Hand-over after the visit to the consumer brand that wants us to build its next mini folding camera quadcopter under contract.

**Who and why.** Buyers are teenagers and adults who want a first camera drone that lives in a pocket and is flown in living rooms and gardens. It holds its height by itself and sends a live forward picture to a phone.

**Volume.** 200,000 a year. Handset, charging lead and spares are separate goods.

**Limits**
- Folded, at most 56 x 56 x 32 mm: the handset has a drawer for it.
- Open, at most 110 mm square over everything that turns.
- At most 30 g ready to fly.
- 6 minutes of hovering on a charge.
- 50 m of control with the brand's existing 2.4 GHz handset. The finished aircraft must pass EU and US radio rules.

**Must fit.** The battery is one 3.7 V cell. Users swap it without tools and charge it on the brand's USB lead. That lead ends in a keyed BT2.0-type plug with two 1.0 mm pins, 2.5 mm apart, rated 9 A.

**Use.** It will hit walls and furniture at walking pace and should fly on without repair. Users fit spare propellers by hand. There must be a way to stop the motors on the aircraft itself, even if its software hangs. The colour accents change each season; the rest should not.

**Price.** At most 9 dollars ex works with battery.

**Our side.** We are a toy contract manufacturer with a toolroom, presses for plastics and light metal stampings, board assembly, printing, painting, ultrasonic and hot-tool joining, foam cutting, and assembly lines with a flight cage. Our usual suppliers cover motors, cells, camera units, connectors, gears, springs, turned parts, fasteners and packaging.

---

Sizes are in mm. Heights are measured from the ground under the feet, and the nose points to -x.

## What the brief comes down to

At 28.4 g each rotor carries 7.1 g in hover. Control and climb need clearly more, also near the end of a charge. The other loads are knocks on an open arm, a battery that tries to leave in a crash, and all four motors stalled at once.

## Decisions

**1. Four arms fold like a pinwheel.** The fold axes stand at x, y = ±16.3, with each rotor 15.2 further out. Every arm turns 120° the same way and lies along its own side of the body. The alternative folds two arms toward each other along each side. Their rotor axes would then end 3.2 apart, but the pods are 7.9 across. Stacking them doesn't help: two 15 long cans would take 30 of the 32 height before any propeller. The pinwheel lets one moulding serve all four corners.

Open, the rotors stand 54.1 apart, which makes 95.1 over 41 mm discs. Folded, their axes are only 28.7 apart, so the discs overlap. The blades must be parked, and the rotors may run only with the arms open.

**2. The motor hangs in the pod, and the pod is the leg.** A motor standing on the beam, whose top is at 18.6, would put its shaft end at 18.6 + 15 + 4.5 = 38.1, over the 32 limit. Hung beside the beam, the can spans 8 to 23 and the propeller ends at 28. A foot below the pod keeps the battery bay 1.7 off the ground.

**3. Brushed coreless motors with direct drive.** Brushless motors need four three-phase controllers, and gearing adds wheels and shafts. The 9 dollar aim rules out both. A 6 x 15 motor gives about 12 g of thrust at 3.7 V, 0.9 A and 29,000 rpm, so four give 48 g, or 1.7 times the weight. Behind the resistance of cell and connector I estimate 1.57 times on a full cell and 1.28 at 3.6 V.

Discs of 30 instead of 41 would raise the ideal hover power by a factor of 41/30, or 37 %, and the 110 limit doesn't ask for that.

**4. The mass limit caps the cell.** A 240 mAh pouch of 8.5 x 17 x 22 weighs 6.4 g. One of 200 mAh, 7 thick, would hover for 0.2 Ah / 2 A = 6 minutes only if flown empty, but the aircraft lands at 3.6 V. The bay therefore reaches down to 1.7 above the ground. Twice the capacity would bring the aircraft to about 35 g. A longer cell also runs short of room: the folded front and rear pods leave 32.6 between them, and bay and pack already take 28.8 of that. A wider one takes the floor vents beside the bay.

Four stalled motors draw 4 x 2 + 0.3 = 8.3 A at 3.7 V, and at most 8 x 4.2 / 3.7 + 0.3 = 9.4 A on a full cell. The cell gives 0.24 Ah x 45 C = 10.8 A. The connector bears 9 A steadily and 15 A for 10 s, and the controller cuts the motors after 0.2 s.

**5. A hard pack slides in from the rear.** A loose pouch behind a door would be cheaper, but users would handle the soft cell. The pouch therefore sits in a welded ABS case with 0.75 of room to swell, and the socket for the charging lead is on its lid. The same socket meets the flight board's plug as the pack slides home.

Four hooks hold the pack down. A square catch 11 wide bites 0.7 behind a step in its underside. A 100 g jolt on the 9 g pack pulls 8.8 N, or 8.8 / (11 x 0.7) = 1.1 MPa on the catch. It acts 0.95 above the middle of the 12 x 1 tongue, which sees 8.8 / 12 + 6 x 8.8 x 0.95 / 12 = 4.9 MPa, against about 40 for ABS. The user presses a tab down and pulls two ears.

**6. The fold joint must not depend on screw torque.** A screw used as the pivot would clamp the arm more or less with each driver setting. Here the root turns on a 5.8 boss of the lower shell and a 3.4 post of the upper shell. The screw draws the post onto the floor of a socket in the boss. The root is 5.9 high in a space of 6.1, so 0.2 of end play remains however tight the screw is.

**7. The detent is moulded into the arm.** A separate spring would mean 800,000 more parts a year to buy and place. Part of the root's rim is a finger instead, with a bump that rides over the boss and presses on a notch's shoulder at each end of travel.

| Fold axis | mN m |
|---|---|
| Rotor reaction, loaded | 0.57 |
| Rotor reaction, stalled | 1.3 |
| Detent, to fold an open arm (estimate) | 12 |
| Detent, to open a folded arm (estimate) | 6 |

A knock of 12 / 15.2 = 0.8 N at the motor, in the folding direction, folds the arm instead of loading it further. From the other side the stop takes it. Thrust bends the joint by 0.12 N x 15.2 = 1.8 mN m, which the boss, post, floor and roof take.

**8. PA6 for the arms, ABS for the body, PP for the blades.** The finger flexes at every fold, and PA6 suits that better than ABS. ABS can be staked, glued and welded, and it takes a gloss. PP blades bend in a knock.

**9. Two boards, with the sensors away from the heat.** A bought WiFi video unit hangs under the roof with its camera in the nose. The flight board lies face down above the pack, so its sensors hang in the vented space. Foam shields the pressure sensor that holds the height. The two aerials run along opposite sides of the body.

**10. The power key is also the stop.** It is a tongue of the upper shell over a switch wired to the controller's reset. Resistors then pull the motor gates low, whatever the software does.

**11. Seasonal colour sits in separate trim.** One panel, one disc and four caps change colour while the shells stay the same.

## Leads

Two 0.5 leads leave each motor at the bottom, rise behind the foot and run under the beam. A rib with a 0.4 slot grips them. They pass round the post in a floored trough, clear of the detent, and end in a slack loop soldered to the board. Motor plugs would cost money and room.

## Making

- **Shells, trim, battery case and lid:** injection-moulded ABS with walls mostly near 1. The upper shell needs one slide, for the lens hole and chin.
- **Arm:** injection-moulded PA6 with four slides. Mould blades reach down through the pod's windows to form the tops of the motor barbs.
- **Propellers:** injection-moulded PP in two hands. Our moulder fills no PP under 0.7, so the blade is 0.75 to 0.9 thick at mid-chord over most of its length. Its edges and tip thin to about 0.25; trial mouldings must show that they fill, or they must be thickened.
- **Flight board:** FR4, 0.8 thick.
- **Foam pads:** die cut.
- **Bought:** motors, cell with protection, connectors, switch, video unit, camera, and six 1.4 tapping screws.

## Assembly and service

1. Populate and test the flight board, add the foam, and screw the board to the lower shell.
2. Fit camera and video board in the upper shell, stake the panel, and glue disc and caps.
3. Push the motors into the pods from below until they snap in.
4. Set the arms on their bosses, solder the leads and plug in the video board.
5. Close the body with four screws from below.
6. Join cell and socket, weld the pack shut and slide it in.
7. Press on the propellers by direction and test-fly.

Propellers are meant to pull off by hand, and four screws open the body. The pack comes out only with the rear left arm open, because that arm's folded pod lies behind it.

## Check against the brief

| Target | Verdict |
|---|---|
| Folded 56 x 56 x 32 | Met only with the blades parked by hand: about 50 x 50 x 28. A blade turned outward sticks out past the limit |
| Open 110 | Met: 95.1 |
| 30 g | To be tested: 28.4 g is an estimate without the arms' contacts; weigh the first sets with them |
| 6 minutes of hover | To be tested: the electronics draw 0.3 A, and the motors' 1.7 A at 27 g grow with the weight to 1.7 x (28.4 / 27)^1.5 = 1.83 A. So 0.24 Ah / 2.13 A = 6.8 minutes to an empty cell, and 6 minutes leave 11 % in it. Hover the first sets until they land at 3.6 V: if more than that is left, the target is missed and the cell must grow again, within 30 g with the arms' contacts and at a further cost in lift |
| 50 m and radio rules | To be tested |
| Battery swap without tools | To be tested: pressing the tab by 6° drops the catch 1.0, more than its 0.7 bite, but the ears are only 1.25 wide. If fingers slip on them as the plug parts, they must grow |
| Charging lead | To be tested: check the socket against the supplier's drawing |
| Flies on after a knock | To be tested for damage, but missed if it must stay in the air: from 1.4 m/s, 0.8 N stops it only in 0.0284 x 1.4² / (2 x 0.8) = 0.035 m, so a wall can fold an arm. Before release, ask the buyer whether opening it by hand and flying again will do |
| Propellers fitted by hand | To be tested: press fit to a stop, but the push also loads the motor and the barbs under it |
| Stop on the aircraft | The reset wiring cuts the motors, but reach is to be tested: the key's middle is only 11 from the rear discs. If a finger can't keep clear of the blades, the key must move toward the body's middle |
| Accent colours | Met: six trim pieces |
| Height hold and live picture | To be tested with the handset and a phone, indoors and in garden wind |
| 200,000 a year | Not shown: work out cavities and press hours for 800,000 arms and as many propellers before ordering moulds |
| 9 dollars | Not costed, so suppliers' prices and our own making costs must be added up before release; served by brushed direct drive, one arm mould, the moulded detent and soldered leads; the 240 mAh cell costs more than one of 200, and 800,000 arm contacts a year come on top |

**Weak spots still open**
- Lift at the end of a charge is modest, and the thick blades may cost up to a tenth of the thrust. At 30 g that could leave 1.28 x 0.9 x 28.4 / 30 = 1.1 times the weight. That isn't clearly more, so blades or motors must give more thrust, the weight must fall, or it must land at a higher voltage and lose minutes. Control at the landing voltage must then be flown before the cell is settled.
- The detent finger works close to the strain PA6 springs back from, so its wear needs a cycle test. It also stays bent by 0.2 at both ends of travel, so its hold must be measured again after warm storage.
- Nothing mechanical stops the rotors from starting while folded. The controller cuts them 0.2 s after a stall, too late for a hand round the folded aircraft, so this one can't stay: before release a contact at each arm, tested against shaking in flight, must keep the motors off until all four arms are open. Its room between root and flight board is still to be checked. The model doesn't have these contacts yet.
- The video board has no heat spreader, so the aircraft switches off after two minutes of standing. How hot the board gets by then must be measured.

design.py (build123d, millimetres) builds the pieces and their assembly, and ends with product, the parts list, where each made piece names the folder of its shop programs. Its other words: bodies: what moves as one, the first standing still; joins: how the copies of a body hold; joints: a tree, each at 0 in the pose drawn; after: joints that move first; holds_by: the pair that keeps a setting, or hand, or load; stops: copies that meet at the end of a range; followers: pushed along until they touch; cables: drawn only; order: each copy with the way it comes from, and how far; show: about six seconds of the product at work; comes_out: pulls right out; limbs: a latch, tab or flap that bends as part of its piece; yearly: how many are made in a year; spec: the ratings, loads, sizes and flows of such a product; drives: what moves each axis; tools: tool points with their payload; balances: it walks, flies, swims or balances. Part 1 of 2:

FILE: design.py
"""Mini folding camera quadcopter, folded. The nose points to -x."""

import functools
import math

from build123d import *


# Axes
HINGE = 16.3  # the four fold axes stand at x, y = +-HINGE
REACH = 15.2  # fold axis to rotor axis
FOLD = 120  # from the diagonal to the body's side, anticlockwise
CORNERS = ("front left", "rear left", "rear right", "front right")
PARKED = (21, 19.5, 22, 19.5)
BLADE_ASIDE = 30  # to open one arm alone, its propeller is turned clear of the neighbour's

# Mouldings
WALL, ROOF, DRAFT, SLIGHT_DRAFT, GAP = 1, 1.4, 1, 0.5, 0.1

# Body
RIM_Z = 11.6
SIDE, END, LOBE_R = 15.8, 14.7, 5.5  # half width, half length and corner lobes, at the rim
SIDE_BLEND, END_BLEND = 6, 3
CROWN_Z, CROWN_R = 23.1, 110  # the top is part of a sphere
BEVEL_Z, BEVEL_SLOPE = 17.5, 0.8  # the wide bevel round the top
BEVEL_SIDE, BEVEL_END, BEVEL_CENTRE, BEVEL_LOBE_R = 17.9, 16.5, 15.9, 6.8  # its outline at BEVEL_Z
NOSE_X, NOSE_Z, NOSE_LIFT, NOSE_EDGE, NOSE_CHIN_R = -15.6, 12.7, 0.9, 1.5, 4.6
NOSE_NECK, NOSE_WIDE, NOSE_FLARE = 4.3, 7.9, (-9.3, -12.8)  # half widths, and where it widens
DISC_X, DISC_D, DISC_WELL_D, DISC_WELL = -4.2, 4.2, 4.8, 0.7
LENS_Z, LENS_HOLE_D, BEZEL_D, BEZEL = 17.1, 6.5, 7.9, 0.25
KEY_X, KEY_R, KEY_SLOT, KEY_NECK, KEY_ROOT = 11, 2.9, 0.4, 2.1, 13.9
PAD_X, PAD_R, PAD_END, PAD_LIFT, PAD_EDGE = 11.6, 5.3, 15.8, 0.9, 1.1
SYMBOL_R, SYMBOL_LINE, SYMBOL_DEPTH = 2.2, 0.4, 0.15
KEY_PIN_X, KEY_PIN_D = 8.8, 1.4
KEY_FLEX_X, KEY_FLEX = 12.2, 0.8  # its root is thinned to 5 N a mm, so that 0.2 too long a pin leaves the switch open

# Trim
TRIM_SINK, TRIM_LIFT, TRIM_EDGE = 0.4, 0.6, 0.4
PANEL_SIDE, PANEL_FRONT, PANEL_REAR, PANEL_LEG_R = 11.9, -11.4, 12, 3
PANEL_BAY_X, PANEL_SCOOP_X = -3.8, 11.3  # centres of the curves round the nose and the key
PEG_X, PEG_Y, PEG_D, PEG_SEAT_Z, PEG_HEAD_D, PEG_HEAD = 7.5, 8.9, 1.2, 21, 2, 0.4
CAP_IN, CAP_OUT, CAP_WIDE, CAP_NARROW = -2.2, 5, 2.6, 1.45  # along the diagonal from the fold axis; half widths
CAP_NOTCH, CAP_PEG_Z, PEG_PLAY, PILOT_TAPER = 2.8, 19.4, 0.05, 0.1

# Fold joint
FLOOR_Z, FLOOR_BEVEL = RIM_Z + WALL, 25
CEILING_Z = 18.7
END_PLAY, PIVOT_PLAY, RIM_ROOM = 0.1, 0.06, 0.45  # at each end of the root, on the radius, and round the rim
ARM_Z, ARM_TOP, ROOT_R = FLOOR_Z + END_PLAY, CEILING_Z - END_PLAY, 4.15
BEAM_ROOT, BEAM_END = 2.3, 3  # half widths at the fold axis and at the pod
BEAM_LENGTH = 12.6
WALL_ENDS = (8.1, 5.6, 8.1, 5.6)  # along each folded arm the wall ends square here, not in a feather edge
BOSS_R, BOSS_Z, HEAD_ROOM_D, HEAD_SEAT_Z = 2.9, 15.6, 2.9, 12.9  # the root turns on a boss of the lower shell
POST_D, POST_Z, LEAD_IN = 3.4, 14.2, 0.3  # and on a post of the upper shell, which ends in a socket of the boss
HUB_R, HUB_Z, WEB_Z = 2.45, BOSS_Z + 0.15, ARM_TOP - 0.9
WAY_R, WAY_Z, WAY_END, WAY_EXIT, WAY_LID_R = 2.9, 16.5, 176, (140, 200), 3.4  # the leads' trough round the post, and the gap in its lid
TUNNEL_X, TUNNEL_Y, PINCH_X, PINCH_SLOT = 3.8, (0, 1.3), 7.2, 0.4  # where they enter it, and a slotted rib that grips them

# Detent: part of the root's rim is a finger, whose bump presses on the shoulder of a notch at each end of the fold
FINGER_SLIT, FINGER_TIP, FINGER_FULL, FINGER_ROOT = 188, 198, 262, 324  # angles on the arm
FINGER_INSIDE, FINGER_OUTSIDE = (3.25, 3.2), 3.9  # radii: inside at tip and root, outside at the tip
BUMP_ANGLE, BUMP_R, BUMP_LIFT, BUMP_PRELOAD = 216, 0.7, 0.4, 0.2
SHOULDER_R, NOTCH_R, NOTCH_FLANK, NOTCH_SPAN = 0.3, 2.3, 60, 46  # the span lies between the centres of its two shoulders

# Pod
POD_R, POD_TOP, POD_SKIRT_Z, POD_LIP, POD_HOLE_D = 3.95, 23.9, 6.8, 0.9, 3.9
WINDOW_Z, WINDOW_R, WINDOWS = 19.9, 2.65, ((19, 66), (108, 152))
SLOT_W, SLOT_Z = 1.5, (6.8, 13.3)
BRIDGE_R, BRIDGE_W, BRIDGE_Z, BRIDGE_BAR = 5.1, 4.7, (14.8, 18.3), 0.9
FIN_X, FIN_BACK, FIN_FRONT = 10.5, 1.45, 2.1  # the foot's back, and its half widths
SOLE = ((11.9, -0.8), (15.1, 3.7), (19.4, 6.3))  # the slant under the pod
GROOVE_W, GROOVE_X, GROOVE_Z, GROOVE_SILL = 1.3, 11.3, 7.5, 4.8  # way of the leads
MOTOR_GRIP, BORE_DRAFT = 0.08, 0.55
CRUSH_RIBS, CRUSH_R, CRUSH_Z = (-87, 0, 87, 180), 0.4, 14.5  # four ribs in the drafted bore grip the can
BARB_R, BARB_L, BARB_SPAN = 2.7, 1.9, (21, 37)  # a barb below each outer window snaps 0.3 in under the can

# Motor: coreless 6 x 15
MOTOR_D, MOTOR_L, SHAFT_D, SHAFT_OUT, MOTOR_NOSE_D, MOTOR_NOSE = 6, 15, 0.8, 4.5, 2.2, 0.5
MOTOR_Z = POD_TOP - POD_LIP
BARB_Z = MOTOR_Z - MOTOR_L - GAP

# Propeller
PROP_TOP, PROP_HUB_R, PROP_HUB_Z, PROP_STEM_R, PROP_VENT_D = 28, 1.85, (24.6, 26.3), 1.15, 0.5
PROP_BORE, PROP_GRIP = 0.78, 0.09  # the shaft crushes three flats in the bore, which keep their grip if it is moulded wide
PROP_Z, PROP_SEAT_Z = MOTOR_Z + MOTOR_NOSE + 0.3, MOTOR_Z + SHAFT_OUT  # the bore ends in a step, which stops on the shaft's end
BLADE_OUTLINE = ((1, 1.35), (3, 1.8), (6, 2.5), (10, 3.2), (13.5, 3.4), (17, 2.9), (19.5, 1.75), (20.5, 0))  # radius, half chord
BLADE_ROWS = (  # radius, half chord before trimming to edges of 0.25, rise of the chord, height, thickness
    (0.5, 1.45, 0.48, 25.3, 0.95), (4, 2.25, 0.44, 25.3, 0.85), (7.5, 3.1, 0.39, 25.25, 0.8), (11, 3.6, 0.34, 25.25, 0.8),
    (14.5, 3.7, 0.29, 25.3, 0.78), (18, 3, 0.25, 25.45, 0.75), (20.8, 1.8, 0.22, 25.65, 0.25))
BLADE_SECTION = ((-1, 0), (-0.6, 0.92), (0, 1), (0.6, 0.92), (1, 0))  # place on the chord, share of the thickness
BLADE_CAMBER = 0.075

# Battery bay and pack
BAY_FRONT, BAY_REAR, BAY_SIDE, BAY_INSIDE, BAY_Z, BAY_CORNER, BAY_EDGE = -13.6, 13.6, 11, 9.9, 1.7, 0.9, 0.6
BAY_FLOOR = BAY_Z + WALL
RAIL_Y, RAIL_W, SIDE_RIBS, SIDE_RIB_R = 7.7, 0.8, (-9.6, 7.4), 0.5  # they seat the pack, so that the connector carries no load
PACK_FRONT, PACK_REAR, PACK_SIDE, PACK_WALL, PACK_CORNER = -11.8, 15.2, 9.75, 1.05, 1.25
CELL_T, CELL_W, CELL_L, CELL_X, CELL_SWELL = 8.5, 17, 22, -10.55, 0.75  # pouch cell 851722, and the room over it
STRIP_L, STRIP_H, STRIP_Z = 2.4, 4, 7.4
PACK_Z = BAY_FLOOR + GAP
CELL_Z = PACK_Z + PACK_WALL
LID_Z = CELL_Z + CELL_T + CELL_SWELL
PACK_TOP = LID_Z + WALL
WELD_W, WELD_H, DIRECTOR_H = 0.5, 0.1, 0.3  # the weld's bead, and the ridge that melts into it
PACK_NOSE = (1.2, 0.5)  # length and depth of the lid's lead-in
EAR_X, EAR_TOP, FINGER_NOTCH_R = 14, RIM_Z - 0.2, 4  # two ears to pull it by, behind notches in the bay's sides
HOOK_X, HOOK_L, HOOK_LIP, HOOK_H, HOOK_RAMP = (-6, 10.7), 3, 1.1, 1.3, (1.4, 0.8)
LATCH_ROOT, LATCH_X, LATCH_END, LATCH_W, LATCH_SLOT = 2.4, 12.7, 16.4, 12, 1  # a tongue that ends in a thumb tab
LATCH_BITE, LATCH_CREST, LATCH_RAMP, LATCH_PRESS = 0.7, 0.4, 1.5, 6  # its square catch; degrees that free it
VENT_Y, VENT_W, VENT_L, VENTS = 12.8, 1.8, 3, (-6.6, 0, 6.6)  # in the floor beside the bay; the front lamps shine through the first pair
LAMP_X, TAIL_LAMP, TAIL_SLOT_W, TAIL_SLOT_Z = -6.3, (11.8, 6.8), 2.2, 16.7  # the tail lamps shine through two vents in the rear wall

# Battery connector: BT2.0 type, two 1.0 banana contacts in a shroud that two bevelled corners key
CONTACT_PITCH, CONTACT_D, CONNECTOR_W, MATING_X, MATING_L = 2.5, 1, 6.2, 10.2, 3.5
PLUG_X, PLUG_L, PLUG_H, SOCKET_L, SOCKET_H, TAIL_X = 5.2, 6, 3, 3.9, 2.6, 13
SPIGOT_W, SPIGOT_H, SPIGOT_KEY, CRADLE_RIB_X, CRADLE_RIB = 5, 1.9, 0.6, 11.6, (0.9, 0.4)
CONTACT_Z = PACK_TOP + 2 * GAP + PLUG_H / 2
HUMP_SIDE, HUMP_TOP = CONNECTOR_W / 2 + GAP + WALL, CONTACT_Z + SOCKET_H / 2

# Boards and camera; the flight board's parts hang underneath, in the vented room and away from the video board's heat
BOARD_T, BOARD_FRONT, BOARD_REAR, BOARD_SIDE, BOARD_CUT = 0.8, -10.6, 13, 14.2, 2.4
BOARD_Z = CONTACT_Z + PLUG_H / 2
BOARD_TOP = BOARD_Z + BOARD_T
BOARD_SCREWS, BOARD_POST_D = ((3.2, -12.3), (-3.2, 12.3)), 3
MOTOR_PAD_X, MOTOR_PAD_Y, MOTOR_PAD_L = (9.6, 8.1), 12.6, 2.4  # plus and minus lead, mirrored to each corner
AERIAL_PAD, BARO_AT, LINK_AT = (-0.4, 12.6), (-2, -4.4), (-3.3, -10.4)
SWITCH_SIZE, SWITCH_H, SWITCH_STEM_D, SWITCH_TRAVEL = (3.2, 4.2, 1.7), 2.5, 2, 0.15
LINK_SIZE, LINK_PITCH, LINK_WALL = (4.3, 5.4, 1.4), 1.2, 0.7  # JST ACH, three poles
VIDEO_X, VIDEO_SIZE, VIDEO_Z, VIDEO_HEAD_D = -1.25, (15.5, 14, 0.8), 20.2, 2.8  # two of the panel's pegs are staked over its edges
TAPE_X, TAPE_SIZE, FOAM_SIZE, PAD_CORNER = 3.3, (5, 10, 0.5), (3.8, 3.8, 2.8), 0.5  # the soft foam is stuck down to either side of the pressure sensor
FOAM_DRY = 2.2  # a lane without adhesive leaves the sensor's port open
CAMERA_X, CAMERA_W, CAMERA_BASE, BARREL_D, GLASS_D = -13.55, 8, 1.6, 6.3, 5.2
LEAD_D, LEAD_LOOP = 0.5, 2.7  # 32 AWG; the loop that an opening arm draws from turns this far in from the pad

# Screws: pan head, for plastics
SCREW_D, SCREW_HEAD_D, SCREW_HEAD, PILOT_D, CLEAR_D, SHELL_SCREW, BOARD_SCREW = 1.4, 2.7, 1.16, 1.1, 1.5, 6, 4

DIAGONAL = math.hypot(HINGE, HINGE)
ON_BASE = (Align.CENTER, Align.CENTER, Align.MIN)
HINGES = [Rot(0, 0, 90 * k) * Pos(-HINGE, -HINGE) * Rot(0, 0, 225) for k in range(4)]  # x runs out along the diagonal
ARMS = [hinge * Rot(0, 0, FOLD) for hinge in HINGES]
ROTORS = [arm * Pos(REACH, 0) for arm in ARMS]
PEGS = [(x, y) for x in (-PEG_X, PEG_X) for y in (-PEG_Y, PEG_Y)]
VIDEO_PEGS = [(VIDEO_X, side * (VIDEO_SIZE[1] / 2 + GAP + PEG_D / 2)) for side in (-1, 1)]
HOOKS = [(x, side) for x in HOOK_X for side in (-1, 1)]
BOARD = Location((0, 0, BOARD_TOP), (180, 0, 0))


def polar(radius, angle):
    return Vector(radius, 0).rotate(Axis.Z, angle)


def lean(height, angle=DRAFT):
    return height * math.tan(math.radians(angle))


def crown_at(x, y=0):
    return CROWN_Z - CROWN_R + math.sqrt(CROWN_R**2 - x * x - y * y)


def upward(sketch):
    face = sketch.face()
    return face if face.normal_at().Z > 0 else -face


def oblong(x0, x1, half, corner=0):
    with BuildSketch() as sketch:
        with Locations(((x0 + x1) / 2, 0)):
            Rectangle(x1 - x0, 2 * half)
        if corner:
            fillet(sketch.vertices(), corner)
    return upward(sketch.sketch)


def sector(inner, outer, start, end):
    with BuildSketch() as sketch:
        with BuildLine():
            for radius in (inner, outer):
                CenterArc((0, 0), radius, start, end - start)
            for angle in (start, end):
                Line(polar(inner, angle), polar(outer, angle))
        make_face()
    return upward(sketch.sketch)


def prism(face, z0, z1, draft=0):
    """The face, lying at z0, drawn to z1; it narrows that way by the draft."""
    solid = Solid.extrude(Pos(0, 0, z0) * face, (0, 0, z1 - z0))
    walls = solid.faces().sort_by(Axis.Z)[1:-1]
    return solid.draft(walls, Plane((0, 0, z0), z_dir=(0, 0, z1 - z0)), draft) if draft else solid


@functools.cache
def crown(lift=0, x=0):
    """All that lies under the body's top, raised by lift; x is where the body's middle lies."""
    with BuildPart() as ball:
        with Locations((x, 0, CROWN_Z - CROWN_R)):
            Sphere(CROWN_R + lift, rotation=(0, 90, 0))
    return ball.part


def crowned(face, z, lift, edge=0, draft=DRAFT, x=0):
    """The face drawn up from z to the crown, with a rounded top edge."""
    with BuildPart() as mound:
        add(prism(face, z, CROWN_Z + 2, draft))
        add(crown(lift, x), mode=Mode.INTERSECT)
        if edge:
            fillet(mound.faces().filter_by(GeomType.SPHERE).edges(), edge)
    return mound.part


def square_with_lobes(side, end, centre, radius, side_blend, end_blend):
    lobe = Vector(centre, centre)
    at_side = Vector(centre - math.sqrt((radius + side_blend) ** 2 - (side + side_blend - centre) ** 2), side + side_blend)
    at_end = Vector(end + end_blend, centre - math.sqrt((radius + end_blend) ** 2 - (end + end_blend - centre) ** 2))
    first, last = (lobe + (blend - lobe).normalized() * radius for blend in (at_side, at_end))
    with BuildSketch() as sketch:
        with BuildLine():
            RadiusArc((at_side.X, side), first, -side_blend)
            ThreePointArc(first, lobe + polar(radius, 45), last)
            RadiusArc(last, (end, at_end.Y), -end_blend)
            mirror(about=Plane.XZ)
            mirror(about=Plane.YZ)
            for way in (1, -1):
                Line((-at_side.X, way * side), (at_side.X, way * side))
                Line((way * end, -at_end.Y), (way * end, at_end.Y))
        make_face()
    return upward(sketch.sketch)


def body_outline(inset=0):
    return square_with_lobes(SIDE - inset, END - inset, HINGE, LOBE_R - inset, SIDE_BLEND + inset, END_BLEND + inset)


def bevel_outline(z, inset):
    back = BEVEL_SLOPE * (z - BEVEL_Z) + inset * math.hypot(1, BEVEL_SLOPE)
    return Pos(0, 0, z) * square_with_lobes(BEVEL_SIDE - back, BEVEL_END - back, BEVEL_CENTRE, BEVEL_LOBE_R - back, (SIDE_BLEND + back) / 2, (END_BLEND + back) / 2)


@functools.cache
def hull(inset=0, lift=0, z=RIM_Z):
    """The body without nose and pad; with an inset, the room inside it."""
    top = CROWN_Z + lift + GAP
    with BuildPart() as waste:
        add(prism(oblong(-2 * HINGE, 2 * HINGE, 2 * HINGE), BEVEL_Z, top))
        loft([bevel_outline(BEVEL_Z, inset), bevel_outline(top, inset)], ruled=True, mode=Mode.SUBTRACT)
    with BuildPart() as body:
        add(crowned(body_outline(inset - lean(RIM_Z - z)), z, lift))
        add(waste.part, mode=Mode.SUBTRACT)
    return body.part


def nose_outline(inset=0, front=NOSE_X):
    neck, wide = NOSE_NECK - inset, NOSE_WIDE - inset
    side = [(DISC_X, neck), (NOSE_FLARE[0] - inset / 2, neck), (NOSE_FLARE[1] - inset / 2, wide), (NOSE_X - 1, wide)]
    with BuildSketch() as sketch:
        with BuildLine():
            Polyline(*side, *[(x, -y) for x, y in side[::-1]])
            ThreePointArc((DISC_X, -neck), (DISC_X + neck, 0), (DISC_X, neck))
        make_face()
        split(bisect_by=Plane.YZ.offset(front))
        fillet([v for v in sketch.vertices() if abs(v.X - side[1][0]) < GAP], 2)
        if not inset:
            fillet([v for v in sketch.vertices() if v.X < NOSE_FLARE[1] + GAP], 1.8)
    return upward(sketch.sketch)


def pad_outline(inset=0):
    radius = PAD_R - inset
    with BuildSketch() as sketch:
        with BuildLine():
            Polyline((PAD_X, radius), (PAD_END - inset, radius), (PAD_END - inset, -radius), (PAD_X, -radius))
            ThreePointArc((PAD_X, -radius), (PAD_X - radius, 0), (PAD_X, radius))
        make_face()
        fillet(sketch.vertices().group_by(Axis.X)[-1], 1.7 - inset)
    return upward(sketch.sketch)


def panel_outline(grow=0):
    """An H whose legs end in half circles."""
    leg_y, radius = PANEL_SIDE - PANEL_LEG_R, PANEL_LEG_R + grow
    front, rear, scoop = Vector(PANEL_FRONT + PANEL_LEG_R, leg_y), Vector(PANEL_REAR - PANEL_LEG_R, leg_y), Vector(PANEL_SCOOP_X, 0)
    meet, bay = rear + (scoop - rear).normalized() * radius, leg_y - radius
    with BuildSketch() as sketch:
        with BuildLine():
            Line((PANEL_BAY_X, bay), (front.X, bay))
            ThreePointArc((front.X, bay), front - Vector(radius, 0), (front.X, leg_y + radius))
            Line((front.X, leg_y + radius), (rear.X, leg_y + radius))
            ThreePointArc((rear.X, leg_y + radius), rear + Vector(radius, 0), meet)
            mirror(about=Plane.XZ)
            ThreePointArc(meet, scoop - Vector((meet - scoop).length, 0), (meet.X, -meet.Y))
            ThreePointArc((PANEL_BAY_X, bay), (PANEL_BAY_X + bay, 0), (PANEL_BAY_X, -bay))
        make_face()
    return upward(sketch.sketch)


def cap_outline(grow=0):
    """A shield; the fold axis is z, and x runs outward."""
    wide, narrow, shoulder = CAP_WIDE + grow, CAP_NARROW + grow, math.sqrt(CAP_OUT**2 - CAP_WIDE**2) + grow
    with BuildSketch() as sketch:
        with BuildLine():
            ThreePointArc((shoulder, -wide), (CAP_OUT + grow, 0), (shoulder, wide))
            for way in (1, -1):
                ThreePointArc((shoulder, way * wide), (1, way * (wide - 0.2)), (CAP_IN - grow, way * narrow))
            Line((CAP_IN - grow, narrow), (CAP_IN - grow, -narrow))
        make_face()
        fillet([v for v in sketch.vertices() if v.X < 0], 1.2 + grow)
        fillet([v for v in sketch.vertices() if v.X > CAP_OUT / 2], 0.6 + grow)
    return upward(sketch.sketch)


def beam_side(x):
    return BEAM_ROOT + (BEAM_END - BEAM_ROOT) * x / BEAM_LENGTH


def mouth_outline(wall_end, grow=0):
    """What the arm sweeps; its two ends are the stops."""
    far, end = BEAM_LENGTH, wall_end + grow
    opened = [Vector(x, -beam_side(x) - grow) for x in (0, far)]
    folded = [Vector(x, beam_side(x) + grow + back).rotate(Axis.Z, FOLD) for x, back in ((far, 0), (end, 0), (end, 1.2), (0, 1.2))]
    with BuildSketch() as sketch:
        Polygon(*opened, polar(far, FOLD / 2), *folded, align=None)
    return upward(sketch.sketch)


def battery_notch():
    """The pack's way through the rear wall, with a vent to either side of its hump."""
    with BuildPart() as notch:
        add(prism(oblong(MATING_X, PAD_END + 1, BAY_INSIDE + WALL / 2), RIM_Z, PACK_TOP + 2 * GAP))
        add(prism(oblong(MATING_X, PAD_END + 1, HUMP_SIDE + 2 * GAP), PACK_TOP, HUMP_TOP + 2 * GAP))
        with Locations((0, TAIL_LAMP[1]), (0, -TAIL_LAMP[1])):
            add(prism(oblong(MATING_X, PAD_END + 1, TAIL_SLOT_W / 2), PACK_TOP, TAIL_SLOT_Z))
    return notch.part


def key_slot():
    """The C that frees the key's tongue."""
    with BuildSketch() as sketch:
        for radius, neck, mode in ((KEY_R + KEY_SLOT, KEY_NECK + KEY_SLOT, Mode.ADD), (KEY_R, KEY_NECK, Mode.SUBTRACT)):
            with Locations((KEY_X, 0)):
                Circle(radius, mode=mode)
            add(oblong(KEY_X, PAD_END, neck), mode=mode)
        split(bisect_by=Plane.YZ.offset(KEY_ROOT), keep=Keep.BOTTOM)
    return upward(sketch.sketch)


def power_symbol():
    with BuildSketch() as sketch:
        with Locations((KEY_X, 0)):
            add(sector(SYMBOL_R - SYMBOL_LINE / 2, SYMBOL_R + SYMBOL_LINE / 2, 45, 315))
        with Locations((KEY_X + KEY_R / 2, 0)):
            SlotOverall(KEY_R, SYMBOL_LINE)
    return sketch.faces()


def sunk(face, lift):
    """Cuts a recess whose floor follows the crown."""
    with BuildPart() as cutter:
        add(prism(face, BEVEL_Z, CROWN_Z + 2))
        add(crown(lift), mode=Mode.SUBTRACT)
    return cutter.part


@functools.cache
def nose():
    with BuildPart() as mound:
        add(crowned(nose_outline(), RIM_Z, NOSE_LIFT, NOSE_EDGE))
        for x, rise in ((NOSE_X - GAP, 0.4), (WALL - END, -0.2), (2, -0.2)):
            with BuildSketch(Plane.YZ.offset(x)):
                with Locations((0, NOSE_Z + rise)):
                    RectangleRounded(2 * (NOSE_WIDE - rise), CROWN_Z, NOSE_CHIN_R, align=(Align.CENTER, Align.MIN))
        loft(ruled=True, mode=Mode.INTERSECT)
        with Locations(Location((NOSE_X + WALL, 0, LENS_Z), (0, -90, 0))):
            Cylinder(BEZEL_D / 2, WALL, align=ON_BASE)
        with Locations(Location((NOSE_X, 0, LENS_Z), (0, -90, 0))):
            Cone(BEZEL_D / 2, LENS_HOLE_D / 2 + GAP, BEZEL, align=ON_BASE)
    return mound.part


def pivot_post():
    """It hangs from the roof, and its length sets the arm's end play."""
    root, tip, top = POST_D / 2, POST_D / 2 - lean(CEILING_Z - POST_Z, SLIGHT_DRAFT), CEILING_Z + WALL + 2 * GAP
    with BuildPart() as post:
        with BuildSketch(Plane.XZ):
            Polygon((0, POST_Z), (tip - LEAD_IN / 2, POST_Z), (tip, POST_Z + LEAD_IN), (root, CEILING_Z - LEAD_IN + END_PLAY),
                    (root + LEAD_IN - END_PLAY, CEILING_Z), (root + LEAD_IN - END_PLAY, top), (0, top), align=None)
        revolve(axis=Axis.Z)
        add(prism(sector(root, HUB_R, WAY_EXIT[1], 360), CEILING_Z, top))
        add(prism(sector(root, WAY_LID_R, 0, WAY_EXIT[0]), CEILING_Z, top))
    return post.part


@functools.cache
def make_upper_shell():
    with BuildPart() as shell:
        add(hull())
        add(nose())
        add(crowned(pad_outline(), RIM_Z, PAD_LIFT, PAD_EDGE))
        # Hollow under the roof, the nose and the key's pad
        add(hull(WALL, -ROOF, RIM_Z - 1), mode=Mode.SUBTRACT)
        add(crowned(nose_outline(1.2, CAMERA_X - GAP / 2), CEILING_Z, NOSE_LIFT - DISC_WELL - WALL), mode=Mode.SUBTRACT)
        add(crowned(pad_outline(1), RIM_Z - 1, PAD_LIFT - WALL), mode=Mode.SUBTRACT)
        add(crowned(oblong(KEY_FLEX_X, KEY_ROOT + WALL / 2, KEY_R + 2 * KEY_SLOT, KEY_SLOT), PEG_SEAT_Z, PAD_LIFT - KEY_FLEX), mode=Mode.SUBTRACT)
        add(battery_notch(), mode=Mode.SUBTRACT)
        # Lobes: mouth, room for the root, the post, and the lid over the leads' trough
        for hinge, wall_end in zip(HINGES, WALL_ENDS):
            add(hinge * prism(mouth_outline(wall_end), RIM_Z, CEILING_Z, SLIGHT_DRAFT), mode=Mode.SUBTRACT)
        with Locations(*[hinge * Pos(0, 0, RIM_Z) for hinge in HINGES]):
            Cone(ROOT_R + RIM_ROOM, ROOT_R + RIM_ROOM - GAP, CEILING_Z - RIM_Z, align=ON_BASE, mode=Mode.SUBTRACT)
        with Locations(*HINGES):
            add(pivot_post())
        # Seats for the panel's pegs, the video board and the camera
        with Locations(*[(x, y, PEG_SEAT_Z) for x, y in PEGS]):
            Cylinder(PEG_HEAD_D / 2 + 2 * GAP, WALL, align=ON_BASE)
        with Locations(*[(x, y, VIDEO_Z + VIDEO_SIZE[2]) for x, y in VIDEO_PEGS]):
            Cylinder(VIDEO_HEAD_D / 2, WALL, align=ON_BASE)
        with Locations((TAPE_X, 0, VIDEO_Z + VIDEO_SIZE[2] + TAPE_SIZE[2])):
            Box(TAPE_SIZE[0] + 4 * GAP, TAPE_SIZE[1] + 4 * GAP, WALL, align=ON_BASE)
        for way in (1, -1):
            rib = oblong(WALL / 2 - END, CAMERA_X + CAMERA_BASE - GAP, WALL / 2)
            add(crowned(Pos(0, way * (CAMERA_W + WALL + 3 * GAP) / 2) * rib, PACK_TOP + 2 * GAP, -2 * GAP, draft=-SLIGHT_DRAFT))
        with Locations(Location((NOSE_X, 0, LENS_Z), (0, 90, 0))):
            Cylinder(LENS_HOLE_D / 2, 2 * (CAMERA_X + 1 - NOSE_X), mode=Mode.SUBTRACT)
        # Key: a tongue with a pin down to the switch
        with Locations((KEY_PIN_X, 0, BOARD_TOP + SWITCH_H)):
            Cone(KEY_PIN_D / 2 - GAP, KEY_PIN_D / 2, CROWN_Z - BOARD_TOP - SWITCH_H, align=ON_BASE)
        add(prism(key_slot(), crown_at(KEY_ROOT) - 1, CROWN_Z + 2), mode=Mode.SUBTRACT)
        add([sunk(face, PAD_LIFT - SYMBOL_DEPTH) for face in power_symbol()], mode=Mode.SUBTRACT)
        # Recesses and holes for the trim
        add(sunk(panel_outline(GAP), -TRIM_SINK), mode=Mode.SUBTRACT)
        for hinge in HINGES:
            add(sunk(hinge * cap_outline(GAP), -TRIM_SINK), mode=Mode.SUBTRACT)
            add(hinge * prism(oblong(CAP_NOTCH, 2 * LOBE_R, CAP_WIDE - GAP), CEILING_Z, CROWN_Z), mode=Mode.SUBTRACT)
        with Locations((DISC_X, 0, crown_at(DISC_X) + NOSE_LIFT - DISC_WELL)):
            Cylinder(DISC_WELL_D / 2, 2 * DISC_WELL, align=ON_BASE, mode=Mode.SUBTRACT)
        with Locations(*[(x, y, CROWN_Z) for x, y in PEGS + VIDEO_PEGS]):
            Cylinder((PEG_D + GAP) / 2, 2 * (CROWN_Z - PEG_SEAT_Z + 1), mode=Mode.SUBTRACT)
        with Locations((DISC_X, 0, CROWN_Z)):
            Cylinder(PILOT_D / 2, 4 * ROOF, mode=Mode.SUBTRACT)
        with Locations(*[hinge * Pos(0, 0, POST_Z) for hinge in HINGES]):
            Cone(PILOT_D / 2, (PILOT_D - PILOT_TAPER) / 2, CAP_PEG_Z - 2 * GAP - POST_Z, align=ON_BASE, mode=Mode.SUBTRACT)
            Cylinder((PILOT_D - PILOT_TAPER) / 2, CROWN_Z - POST_Z, align=ON_BASE, mode=Mode.SUBTRACT)
    return shell.part


def bay_room():
    with BuildPart() as room:
        add(prism(oblong(BAY_FRONT + WALL, PAD_END + 2, BAY_INSIDE, 5 * GAP), FLOOR_Z, BAY_FLOOR, SLIGHT_DRAFT))
        fillet(room.faces().sort_by(Axis.Z)[0].edges(), 3 * GAP)
    return room.part


def hook_window(x, side):
    """The steel that forms the underside of a hook comes up through the bay's bottom."""
    face = Pos(x, side * (BAY_INSIDE - HOOK_LIP / 2)) * oblong(-HOOK_L / 2 - 2 * GAP, HOOK_L / 2 + 2 * GAP, HOOK_LIP / 2 + 1.15 * GAP)
    return prism(face, BAY_Z, PACK_TOP + GAP + WALL, SLIGHT_DRAFT)


def hook_head():
    """Its rear end is a ramp, which leads the pack in."""
    end, under = HOOK_L / 2 - GAP, PACK_TOP + GAP
    with BuildPart() as head:
        with BuildSketch(Plane.XZ):
            Polygon((-end, under), (end - HOOK_RAMP[0], under), (end, under + HOOK_RAMP[1]), (end, under + HOOK_H), (-end, under + HOOK_H), align=None)
        extrude(amount=HOOK_LIP / 2 + GAP, both=True)
    return head.part


def finger_notch(side):
    front, middle = BAY_REAR - FINGER_NOTCH_R, EAR_TOP - FINGER_NOTCH_R
    with BuildPart() as notch:
        with BuildSketch(Plane.XZ.offset(-side * (LATCH_W + LATCH_SLOT) / 2)):
            with BuildLine():
                Polyline((BAY_REAR, EAR_TOP), (PAD_END, EAR_TOP), (PAD_END, 0), (front - lean(middle), 0), (front, middle))
                RadiusArc((front, middle), (BAY_REAR, EAR_TOP), FINGER_NOTCH_R)
            make_face()
        extrude(amount=BAY_SIDE, dir=(0, side, 0))
    return notch.part


def pivot_boss():
    """The bump rests on the shoulder that lies toward the middle of the fold, and so presses the arm against its stop."""
    seated, centre = BOSS_R + BUMP_R - BUMP_LIFT + BUMP_PRELOAD, BOSS_R - SHOULDER_R
    aside = math.degrees(math.acos((seated**2 + centre**2 - (BUMP_R + SHOULDER_R) ** 2) / (2 * seated * centre)))
    shoulder = polar(centre, NOTCH_SPAN / 2)
    crest, flank = polar(BOSS_R, NOTCH_SPAN / 2), shoulder + polar(SHOULDER_R, NOTCH_SPAN / 2 - NOTCH_FLANK)
    foot = flank + polar((flank.X - NOTCH_R) / math.sin(math.radians(NOTCH_FLANK - NOTCH_SPAN / 2)), NOTCH_SPAN / 2 - NOTCH_FLANK - 90)
    with BuildSketch() as notch:
        with BuildLine():
            Polyline((BOSS_R + 1, 0), polar(BOSS_R + 1, NOTCH_SPAN / 2), crest)
            RadiusArc(crest, flank, SHOULDER_R)
            Line(flank, foot)
            Line(foot, (NOTCH_R, 0))
            mirror(about=Plane.XZ)
        make_face()
    with BuildPart() as boss:
        with Locations((0, 0, FLOOR_Z)):
            Cylinder(BOSS_R, BOSS_Z - FLOOR_Z, align=ON_BASE)
        chamfer(boss.edges().sort_by(Axis.Z)[-1], LEAD_IN)
        for angle in (BUMP_ANGLE + aside - NOTCH_SPAN / 2, BUMP_ANGLE + FOLD - aside + NOTCH_SPAN / 2):
            add(Rot(0, 0, angle) * prism(upward(notch.sketch), FLOOR_Z, BOSS_Z), mode=Mode.SUBTRACT)
        with Locations((0, 0, POST_Z)):
            Cylinder((POST_D + GAP) / 2, BOSS_Z - POST_Z, align=ON_BASE, mode=Mode.SUBTRACT)
    return boss.part


@functools.cache
def make_lower_shell():
    with BuildPart() as floor:
        add(prism(body_outline(WALL + GAP), RIM_Z, FLOOR_Z))
        for hinge, wall_end in zip(HINGES, WALL_ENDS):
            add(prism(body_outline(), FLOOR_Z, RIM_Z, FLOOR_BEVEL) & hinge * prism(mouth_outline(wall_end, -GAP), RIM_Z, FLOOR_Z))
        with BuildSketch(Plane.XY.offset(RIM_Z)):
            with Locations(*[(x, side * VENT_Y) for x in VENTS for side in (-1, 1)]):
                SlotOverall(VENT_L, VENT_W)
        extrude(amount=WALL, mode=Mode.SUBTRACT)
    with BuildPart() as shell:
        add(floor.part)
        add(prism(oblong(BAY_FRONT, BAY_REAR, BAY_SIDE, BAY_CORNER), RIM_Z, BAY_Z, SLIGHT_DRAFT))
        fillet(shell.faces().sort_by(Axis.Z)[0].edges(), BAY_EDGE)
        add(bay_room(), mode=Mode.SUBTRACT)
        add([finger_notch(side) for side in (-1, 1)], mode=Mode.SUBTRACT)
        # The pivots' bosses, with the screws' seats
        with Locations(*HINGES):
            add(pivot_boss())
        with Locations(*[hinge * Pos(0, 0, RIM_Z) for hinge in HINGES]):
            Cylinder(HEAD_ROOM_D / 2, HEAD_SEAT_Z - RIM_Z, align=ON_BASE, mode=Mode.SUBTRACT)
            Cylinder(CLEAR_D / 2, POST_Z - RIM_Z, align=ON_BASE, mode=Mode.SUBTRACT)
        # Posts for the flight board
        with Locations(*[(x, y, FLOOR_Z) for x, y in BOARD_SCREWS]):
            Cone(BOARD_POST_D / 2 + GAP / 2, BOARD_POST_D / 2, BOARD_Z - FLOOR_Z, align=ON_BASE)
            Cone((PILOT_D - PILOT_TAPER) / 2, PILOT_D / 2, BOARD_Z - FLOOR_Z, align=ON_BASE, mode=Mode.SUBTRACT)
        # Four hooks hold the pack down and carry the board
        for x, side in HOOKS:
            add(prism(Pos(x, side * (BAY_INSIDE + WALL / 2 + GAP / 2)) * oblong(-HOOK_L / 2, HOOK_L / 2, WALL / 2 + GAP / 2), FLOOR_Z, BOARD_Z, SLIGHT_DRAFT))
            add(hook_window(x, side), mode=Mode.SUBTRACT)
            add(Pos(x, side * (BAY_INSIDE - HOOK_LIP / 2 + 2 * GAP)) * hook_head())
        # The pack slides on two rails, between four ribs, up to two stops
        for way in (1, -1):
            add(prism(Pos(0, way * RAIL_Y) * oblong(PACK_FRONT, BAY_REAR - FINGER_NOTCH_R - WALL / 2, RAIL_W / 2, RAIL_W / 3), BAY_FLOOR, PACK_Z))
            with Locations(*[(x, way * (BAY_INSIDE - GAP + SIDE_RIB_R), BAY_FLOOR) for x in SIDE_RIBS]):
                Cone(SIDE_RIB_R + lean(FLOOR_Z - BAY_FLOOR, SLIGHT_DRAFT), SIDE_RIB_R, FLOOR_Z - BAY_FLOOR, align=ON_BASE)
            add(prism(Pos(0, way * PACK_SIDE / 2) * oblong(BAY_FRONT + WALL / 2, PACK_FRONT, WALL / 2), BAY_FLOOR, BAY_FLOOR + 4.5))
        # Latch: the catch is square to the pull, and lets go only when its tab is pressed down
        add(prism(oblong(LATCH_X - 1, LATCH_END, LATCH_W / 2, WALL), BAY_Z, BAY_FLOOR))
        for way in (1, -1):
            add(prism(Pos(0, way * (LATCH_W + LATCH_SLOT) / 2) * oblong(LATCH_ROOT, LATCH_END + 1, LATCH_SLOT / 2, LATCH_SLOT / 3), BAY_Z, PACK_Z), mode=Mode.SUBTRACT)
        with BuildSketch(Plane.XZ):
            crest, top = LATCH_X + LATCH_CREST, PACK_Z + LATCH_BITE
            Polygon((LATCH_X, BAY_FLOOR), (crest + LATCH_RAMP, BAY_FLOOR), (crest, top), (LATCH_X, top), align=None)
        extrude(amount=(LATCH_W - WALL) / 2, both=True)
    return shell.part


def trim_plate(face, x=0):
    with BuildPart() as plate:
        add(crowned(face, BEVEL_Z, TRIM_LIFT, TRIM_EDGE, draft=0, x=x))
        add(crown(-TRIM_SINK, x), mode=Mode.SUBTRACT)
    return plate.part


@functools.cache
def make_top_panel(staked=True):
    with BuildPart() as panel:
        add(trim_plate(panel_outline()))
        for pegs, seat, head_d in ((PEGS, PEG_SEAT_Z, PEG_HEAD_D), (VIDEO_PEGS, VIDEO_Z, VIDEO_HEAD_D)):
            end = seat if staked else seat - PEG_HEAD * (head_d / PEG_D) ** 2  # with the length of peg that makes a head
            with Locations(*[(x, y, end) for x, y in pegs]):
                Cylinder(PEG_D / 2, crown_at(*pegs[0]) - end, align=ON_BASE)
            if staked:
                with Locations(*[(x, y, seat - PEG_HEAD) for x, y in pegs]):
                    Cylinder(head_d / 2, PEG_HEAD, align=ON_BASE)
    return panel.part


@functools.cache
def make_corner_cap():
    with BuildPart() as cap:
        add(trim_plate(cap_outline(), -DIAGONAL))
        with Locations((0, 0, CAP_PEG_Z)):
            Cylinder((PILOT_D - PILOT_TAPER - PEG_PLAY) / 2, crown_at(HINGE, HINGE) - CAP_PEG_Z, align=ON_BASE)
        chamfer(cap.faces().filter_by(Axis.Z).edges(), 2 * GAP)
    return cap.part


def make_nose_disc():
    """It stands on z = 0, with its peg below."""
    with BuildPart() as disc:
        Cylinder(DISC_D / 2, WALL, align=ON_BASE)
        fillet(disc.edges().sort_by(Axis.Z)[-1], 2 * GAP)
        with Locations((0, 0, -ROOF)):
            Cylinder((PILOT_D - PEG_PLAY) / 2, ROOF, align=ON_BASE)
        chamfer(disc.edges().sort_by(Axis.Z)[0], 2 * GAP)
    return disc.part


def pod_windows(z=WINDOW_Z):
    angles = [(a, b) for a, b in WINDOWS] + [(-b, -a) for a, b in WINDOWS]
    return [Pos(REACH, 0) * prism(sector(WINDOW_R, POD_R + 4 * GAP, a, b), POD_TOP + GAP, z, SLIGHT_DRAFT) for a, b in angles]


def pod_slots(length=2 * POD_R):
    """Outward, then to either side."""
    with BuildSketch(Plane.YZ.offset(MOTOR_D / 2 - 3 * GAP)) as slot:
        with Locations((0, sum(SLOT_Z) / 2)):
            Rectangle(SLOT_W, SLOT_Z[1] - SLOT_Z[0])
    return [Pos(REACH, 0) * Rot(0, 0, angle) * Solid.extrude(slot.sketch.face(), (length, 0, 0)) for angle in (0, 90, -90)]


def lead_window(back=FIN_X):
    return prism(oblong(back, BEAM_LENGTH, GROOVE_W / 2 + GAP / 2), GROOVE_SILL, GROOVE_Z)


def bore_at(z):
    return (MOTOR_D - MOTOR_GRIP) / 2 + lean(MOTOR_Z - z, BORE_DRAFT)


def under_outer_windows(*corners, grow=0):
    """A section in radius and height, swept round the pod's axis below both outer windows."""
    with BuildPart() as swept:
        with BuildSketch(Plane.XZ):
            Polygon(*corners, align=None)
        revolve(axis=Axis.Z, revolution_arc=BARB_SPAN[1] - BARB_SPAN[0] + 2 * grow)
    return [Pos(REACH, 0) * Rot(0, 0, angle - grow) * swept.part for angle in (BARB_SPAN[0], -BARB_SPAN[1])]


def motor_barbs():
    wall = bore_at(BARB_Z - BARB_L) + GAP / 2
    return under_outer_windows((BARB_R, BARB_Z), (BARB_R, BARB_Z - 3 * GAP), (wall, BARB_Z - BARB_L), (wall, BARB_Z))


def barb_blades(top=WINDOW_Z + 1):
    """The steel that forms the barbs' square tops comes down through the windows, in a shallow groove of the bore."""
    wall = bore_at(BARB_Z) + GAP / 4
    return under_outer_windows((BARB_R, top), (BARB_R, BARB_Z), (wall, BARB_Z), (wall + lean(top - BARB_Z, SLIGHT_DRAFT), top), grow=1)


def finger_gap():
    """It frees the detent's finger from the hub, and thins its hidden end."""
    tip, root, far = *FINGER_INSIDE, 2 * ROOT_R
    with BuildSketch() as sketch:
        with BuildLine():
            CenterArc((0, 0), HUB_R, FINGER_SLIT, FINGER_ROOT - FINGER_SLIT)
            Line(polar(HUB_R, FINGER_ROOT), polar(root, FINGER_ROOT))
            ThreePointArc(polar(root, FINGER_ROOT), polar((tip + root) / 2, (FINGER_ROOT + FINGER_TIP) / 2), polar(tip, FINGER_TIP))
            Line(polar(tip, FINGER_TIP), polar(FINGER_OUTSIDE, FINGER_TIP))
            ThreePointArc(polar(FINGER_OUTSIDE, FINGER_TIP), polar((FINGER_OUTSIDE + ROOT_R) / 2, (FINGER_TIP + FINGER_FULL) / 2), polar(ROOT_R + GAP / 2, FINGER_FULL))
            Polyline(polar(ROOT_R + GAP / 2, FINGER_FULL), polar(far, FINGER_FULL), polar(far, FINGER_SLIT), polar(HUB_R, FINGER_SLIT))
        make_face()
    return prism(upward(sketch.sketch), ARM_Z, ARM_TOP, -SLIGHT_DRAFT)


def bump_axis():
    return polar(BOSS_R - BUMP_LIFT + BUMP_R, BUMP_ANGLE)


def lead_trough():
    """Open to the roof, and closed by a floor from the boss and its detent."""
    with BuildPart() as trough:
        add(prism(sector(POST_D / 2 - 2 * GAP, WAY_R, 0, WAY_END), WAY_Z, ARM_TOP))
        with BuildSketch(Plane.XY.offset(WAY_Z)):
            Polygon((HUB_R - GAP, TUNNEL_Y[0]), (TUNNEL_X + 2 * GAP, TUNNEL_Y[0]), (TUNNEL_X + 2 * GAP, TUNNEL_Y[1]), polar(WAY_R - GAP, 55), align=None)
        extrude(amount=ARM_TOP - WAY_Z)
    return trough.part

@functools.cache
def make_arm():
    """The fold axis is z, and the pod stands on +x."""
    with BuildPart() as pod:
        with BuildSketch(Plane.XZ):
            Polygon((0, 0), (POD_R - 0.4, 0), (POD_R - lean(ARM_Z - POD_SKIRT_Z, SLIGHT_DRAFT), POD_SKIRT_Z), (POD_R, ARM_Z),
                    (POD_R - lean(POD_TOP - ARM_Z, 0.75), POD_TOP), (0, POD_TOP), align=None)
        revolve(axis=Axis.Z)
        fillet(pod.edges().sort_by(Axis.Z)[-1], 0.5)
    with BuildPart() as bridge:
        with Locations((0, 0, BRIDGE_Z[0])):
            Cone(BRIDGE_R, BRIDGE_R - GAP / 2, BRIDGE_Z[1] - BRIDGE_Z[0], align=ON_BASE)
        add(prism(oblong(0, BRIDGE_R + 1, BRIDGE_W / 2), *BRIDGE_Z), mode=Mode.INTERSECT)
        add(prism(oblong(0, BRIDGE_R + 1, BRIDGE_W / 2 - BRIDGE_BAR), BRIDGE_Z[0], BRIDGE_Z[1] - BRIDGE_BAR), mode=Mode.SUBTRACT)
    with BuildPart() as arm:
        # Root and beam
        with BuildSketch(Plane.XY.offset(ARM_Z)):
            Polygon((0, -BEAM_ROOT), (BEAM_LENGTH, -BEAM_END), (BEAM_LENGTH, BEAM_END), (0, BEAM_ROOT), align=None)
            Circle(ROOT_R)
        extrude(amount=ARM_TOP - ARM_Z, taper=SLIGHT_DRAFT)
        chamfer(arm.faces().sort_by(Axis.Z)[-1].edges(), 2 * GAP)
        # Pod, fin and slanted sole
        with Locations((REACH, 0)):
            add([pod.part, bridge.part])
        with BuildSketch(Plane.XY.offset(ARM_Z)):
            Polygon((FIN_X, -FIN_BACK), (BEAM_LENGTH, -FIN_FRONT), (BEAM_LENGTH, FIN_FRONT), (FIN_X, FIN_BACK), align=None)
        extrude(amount=-ARM_Z, taper=SLIGHT_DRAFT)
        with BuildSketch(Plane.XZ) as sole:
            Polygon((FIN_X - 1, -2), (FIN_X - 1, 2.4), *SOLE, (SOLE[-1][0], -2), align=None)
            fillet([v for v in sole.vertices() if abs(v.X - SOLE[0][0]) < GAP], 1.1)
            fillet([v for v in sole.vertices() if abs(v.X - SOLE[1][0]) < GAP], 12)
        extrude(amount=BRIDGE_R, both=True, mode=Mode.SUBTRACT)
        with BuildSketch(Plane.YZ):
            Rectangle(2 * BRIDGE_R, 2 * POD_SKIRT_Z)
            with Locations((0, POD_SKIRT_Z + 1)):
                Ellipse(POD_R + GAP, POD_SKIRT_Z + 1.6, mode=Mode.SUBTRACT)
        extrude(amount=REACH + BRIDGE_R, mode=Mode.SUBTRACT)
        # Seat for the 6 mm can, which goes in from below and is caught between the lip and two barbs
        with BuildSketch(Plane.XZ.shift_origin((REACH, 0, 0))):
            seat = bore_at(MOTOR_Z)
            Polygon((0, -1), (bore_at(-1), -1), (seat, MOTOR_Z), (POD_HOLE_D / 2, MOTOR_Z), (POD_HOLE_D / 2, POD_TOP), (0, POD_TOP), align=None)
        revolve(axis=Axis((REACH, 0, 0), (0, 0, 1)), mode=Mode.SUBTRACT)
        for angle in CRUSH_RIBS:
            with Locations(Vector(REACH, 0, CRUSH_Z) + polar(seat + CRUSH_R, angle)):
                Cylinder(CRUSH_R, WINDOW_Z - CRUSH_Z, align=ON_BASE)
                Cone(GAP, CRUSH_R, 1, align=(Align.CENTER, Align.CENTER, Align.MAX))
        add(pod_windows() + pod_slots(), mode=Mode.SUBTRACT)
        add(barb_blades(), mode=Mode.SUBTRACT)
        add(motor_barbs())
        # The leads run up behind the fin, along under the beam and into the root's trough
        with BuildSketch(Plane.XY.offset(ARM_Z)):
            ends = (TUNNEL_X, FIN_X - GAP)
            Polygon(*[(x, WALL - beam_side(x)) for x in ends], *[(x, beam_side(x) - WALL) for x in ends[::-1]], align=None)
        extrude(amount=WEB_Z - ARM_Z, taper=SLIGHT_DRAFT, mode=Mode.SUBTRACT)
        for way in (1, -1):
            with Locations((PINCH_X, way * (PINCH_SLOT / 2 + BEAM_ROOT / 2 - WALL / 4), WEB_Z)):
                Box(0.7, BEAM_ROOT - WALL / 2, 4 * LEAD_D, align=(Align.CENTER, Align.CENTER, Align.MAX))
        add(prism(oblong(FIN_X - 1, GROOVE_X, GROOVE_W / 2), -1, WEB_Z, SLIGHT_DRAFT), mode=Mode.SUBTRACT)
        add(lead_window(), mode=Mode.SUBTRACT)
        add(lead_trough(), mode=Mode.SUBTRACT)
        # Stepped bore for the boss and the post, and the detent's finger with its bump
        with BuildSketch(Plane.XZ):
            wide, narrow = BOSS_R + PIVOT_PLAY, POST_D / 2 + PIVOT_PLAY
            Polygon((0, ARM_Z), (wide + LEAD_IN / 2, ARM_Z), (wide, ARM_Z + LEAD_IN), (wide, HUB_Z), (narrow, HUB_Z),
                    (narrow, ARM_TOP - LEAD_IN), (narrow + LEAD_IN, ARM_TOP), (0, ARM_TOP), align=None)
        revolve(axis=Axis.Z, mode=Mode.SUBTRACT)
        add(finger_gap(), mode=Mode.SUBTRACT)
        with Locations(bump_axis() + Vector(0, 0, ARM_Z)):
            Cone(BUMP_R - LEAD_IN, BUMP_R, LEAD_IN, align=ON_BASE)
            with Locations((0, 0, LEAD_IN)):
                Cylinder(BUMP_R, BOSS_Z - LEAD_IN - ARM_Z - GAP, align=ON_BASE)
    return arm.part


def blade_line(row, hand, side=0):
    """A row's camber line; with a side, its upper or lower face."""
    radius, half, rise, z, thickness = row
    points = [(radius, u * half, z + half * (hand * u * rise + 2 * BLADE_CAMBER * (1 - u * u)) + side * share * thickness / 2) for u, share in BLADE_SECTION]
    return Edge.make_spline(points, parameters=[1 + u for u, _ in BLADE_SECTION])


@functools.cache
def propeller(hand):
    """hand: 1 turns anticlockwise, seen from above. The axis is z."""
    with BuildPart() as blade:
        loft([Face(Wire([blade_line(row, hand, side) for side in (1, -1)])) for row in BLADE_ROWS])
        with BuildSketch(Plane.XY.offset(PROP_Z - 1)):
            with BuildLine():
                Spline(*BLADE_OUTLINE, *[(r, -half) for r, half in BLADE_OUTLINE[-2::-1]])
                Line(BLADE_OUTLINE[0], (BLADE_OUTLINE[0][0], -BLADE_OUTLINE[0][1]))
            make_face()
        extrude(amount=PROP_TOP - PROP_Z + 1, dir=(0, 0, 1), mode=Mode.INTERSECT)
    with BuildPart() as prop:
        flat, mouth = (SHAFT_D - PROP_GRIP) / 2, SHAFT_D / 2 + 2 * GAP
        with BuildSketch(Plane.YZ):
            with BuildLine():
                Polyline((mouth, PROP_TOP), (0, PROP_TOP), (0, PROP_Z + 9 * GAP), (mouth, PROP_Z), (PROP_STEM_R, PROP_Z),
                         (PROP_STEM_R + GAP, PROP_HUB_Z[0] - 3 * GAP), (PROP_HUB_R, PROP_HUB_Z[0]), (PROP_HUB_R, PROP_HUB_Z[1]))
                TangentArc((PROP_HUB_R, PROP_HUB_Z[1]), (mouth, PROP_TOP), tangent=(0, 1))
            make_face()
        revolve(axis=Axis.Z)
        with BuildSketch(Plane.XY.offset(PROP_Z)):
            Circle(PROP_BORE / 2)
            RegularPolygon(flat, 3, major_radius=False, mode=Mode.INTERSECT)
        extrude(amount=PROP_SEAT_Z - PROP_Z, mode=Mode.SUBTRACT)
        with Locations((0, 0, PROP_TOP)):
            Hole(PROP_VENT_D / 2, PROP_TOP - PROP_SEAT_Z)
        with PolarLocations(0, 2):
            add(blade.part)
    return prop.part


def make_propeller_a():
    return propeller(-1)


def make_propeller_b():
    return propeller(1)


def case_outline(inset=0):
    return oblong(PACK_FRONT + inset, PACK_REAR - inset, PACK_SIDE - inset, max(PACK_CORNER - inset, 5 * GAP))


def catch_rebate():
    return prism(oblong(LATCH_X - GAP, PACK_REAR + 1, LATCH_W / 2), PACK_Z, PACK_Z + LATCH_BITE + GAP)


@functools.cache
def make_battery_case(welded=True):
    rim = LID_Z - WELD_H
    with BuildPart() as case:
        add(prism(case_outline(), EAR_TOP, PACK_Z, SLIGHT_DRAFT))
        chamfer(case.faces().sort_by(Axis.Z)[0].edges(), 0.4)
        add(prism(case_outline(), EAR_TOP, rim))
        add(prism(oblong(EAR_X, PACK_REAR - GAP / 2, BAY_SIDE, 4 * GAP), EAR_TOP, PACK_Z + 0.4, SLIGHT_DRAFT))
        add(prism(case_outline(PACK_WALL), rim, CELL_Z, SLIGHT_DRAFT), mode=Mode.SUBTRACT)
        fillet(case.faces().filter_by_position(Axis.Z, CELL_Z - GAP, CELL_Z + GAP).edges(), 3 * GAP)
        # A rebate for the bay's catch, backed inside
        add(prism(oblong(LATCH_X - GAP - PACK_WALL, PACK_REAR - WALL / 2, LATCH_W / 2 + PACK_WALL), PACK_Z + WALL / 2, CELL_Z + LATCH_BITE + GAP))
        add(catch_rebate(), mode=Mode.SUBTRACT)
        # The weld's bead, or before welding the energy director of the same volume
        foot = WELD_W if welded else 2 * WELD_W * WELD_H / (DIRECTOR_H + WELD_H)
        height, slope = (WELD_H, 0) if welded else (DIRECTOR_H, math.degrees(math.atan(foot / 3 / DIRECTOR_H)))
        with BuildPart(mode=Mode.ADD):
            add(prism(case_outline((PACK_WALL - foot) / 2), rim, rim + height, slope))
            add(prism(case_outline((PACK_WALL + foot) / 2), rim, rim + height, -slope), mode=Mode.SUBTRACT)
    return case.part


@functools.cache
def make_battery_lid():
    with BuildPart() as lid:
        add(prism(case_outline(), LID_Z, PACK_TOP))
        chamfer(lid.faces().sort_by(Axis.Z)[-1].edges(), 2 * GAP)
        with BuildSketch(Plane.XZ):
            Polygon((PACK_FRONT, PACK_TOP), (PACK_FRONT, PACK_TOP - PACK_NOSE[1]), (PACK_FRONT + PACK_NOSE[0], PACK_TOP), align=None)
        extrude(amount=BAY_SIDE, both=True, mode=Mode.SUBTRACT)
        # Two lips locate it in the case for welding
        add(prism(case_outline(PACK_WALL + GAP / 2), LID_Z, LID_Z - 0.5))
        add(prism(oblong(PACK_FRONT, PACK_REAR, PACK_SIDE - 2 * PACK_WALL), LID_Z, LID_Z - 0.5), mode=Mode.SUBTRACT)
        # The socket drops into a cradle, whose ribs take its push and pull; its tails pass through a slot
        add(prism(oblong(MATING_X, PACK_REAR - GAP / 2, HUMP_SIDE, 4 * GAP), LID_Z, HUMP_TOP, SLIGHT_DRAFT))
        with BuildSketch(Plane.XY.offset(CONTACT_Z - SOCKET_H / 2)):
            add(oblong(MATING_X - 1, MATING_X + SOCKET_L + GAP, CONNECTOR_W / 2 + GAP))
            with Locations(*[(CRADLE_RIB_X, way * (CONNECTOR_W / 2 + GAP)) for way in (1, -1)]):
                Rectangle(CRADLE_RIB[0], 2 * CRADLE_RIB[1], mode=Mode.SUBTRACT)
        extrude(amount=SOCKET_H, mode=Mode.SUBTRACT)
        chamfer(lid.faces().sort_by(Axis.Z)[-1].edges(), 2 * GAP)
        add(prism(oblong(TAIL_X - CONTACT_D * 0.7, TAIL_X + CONTACT_D * 0.7, CONTACT_PITCH - 2 * GAP, 3 * GAP), LID_Z, CONTACT_Z), mode=Mode.SUBTRACT)
    return lid.part


def board_outline(inset=0):
    with BuildSketch() as sketch:
        add(oblong(BOARD_FRONT + inset, BOARD_REAR - inset, BOARD_SIDE - inset))
        chamfer(sketch.vertices().group_by(Axis.X)[-1], BOARD_CUT)
        chamfer(sketch.vertices().group_by(Axis.X)[0], BOARD_CUT / 3)
    return upward(sketch.sketch)


def on_board(x, y):
    """A place in the aircraft's plan, in the coordinates of the flight board, which lies face down."""
    return x, -y


def make_flight_board():
    with BuildPart() as board:
        extrude(board_outline(), BOARD_T)
        with Locations(*[on_board(*at) for at in BOARD_SCREWS]):
            Hole(CLEAR_D / 2)
    return board.part


def make_sensor_foam():
    with BuildPart() as foam:
        Box(*FOAM_SIZE, align=ON_BASE)
        fillet(foam.edges().filter_by(Axis.Z), PAD_CORNER)
    return foam.part


def make_board_tape():
    with BuildPart() as tape:
        Box(*TAPE_SIZE, align=ON_BASE)
        fillet(tape.edges().filter_by(Axis.Z), PAD_CORNER)
    return tape.part


# Bought parts


def make_motor_can():
    with BuildPart() as can:
        with Locations((0, 0, -MOTOR_L)):
            Cylinder(MOTOR_D / 2, MOTOR_L, align=ON_BASE)
        fillet(can.edges().sort_by(Axis.Z)[-1], 0.4)
        Cylinder(MOTOR_NOSE_D / 2, MOTOR_NOSE, align=ON_BASE)
        with Locations((0, 0, -MOTOR_L)):
            Cylinder(MOTOR_D / 2 - 0.5, 0.8, mode=Mode.SUBTRACT)  # the brush cap lies inside the rim
        with Locations((0, 0, MOTOR_NOSE)):
            Hole(SHAFT_D / 2 + 0.03, MOTOR_L - 1.5)
    return can.part


def make_motor_shaft():
    with BuildPart() as shaft:
        with Locations((0, 0, 3 - MOTOR_L)):
            Cylinder(SHAFT_D / 2, SHAFT_OUT + MOTOR_L - 3, align=ON_BASE)
        chamfer(shaft.edges().sort_by(Axis.Z)[-1], 0.1)
    return shaft.part


def make_cell():
    with BuildPart() as cell:
        add(prism(oblong(CELL_X, CELL_X + CELL_L, CELL_W / 2), CELL_Z, CELL_Z + CELL_T))
        fillet(cell.edges().filter_by(Axis.X), 0.3 * CELL_T)
        fillet(cell.faces().sort_by(Axis.X)[0].edges(), 0.12 * CELL_T)
    return cell.part


def make_protection_strip():
    with BuildPart() as strip:
        add(prism(oblong(CELL_X + CELL_L, CELL_X + CELL_L + STRIP_L, CELL_W / 2 - 1), STRIP_Z, STRIP_Z + STRIP_H))
        fillet(strip.faces().sort_by(Axis.X)[-1].edges(), 0.5)
        # Its tape laps over the end of the pouch
        add(prism(oblong(CELL_X + CELL_L, CELL_X + CELL_L + GAP, CELL_W / 2 - 2.5), STRIP_Z, CELL_Z + CELL_T))
        add(prism(oblong(CELL_X + CELL_L - 2.8, CELL_X + CELL_L + GAP, CELL_W / 2 - 2.5), CELL_Z + CELL_T, CELL_Z + CELL_T + GAP))
    return strip.part
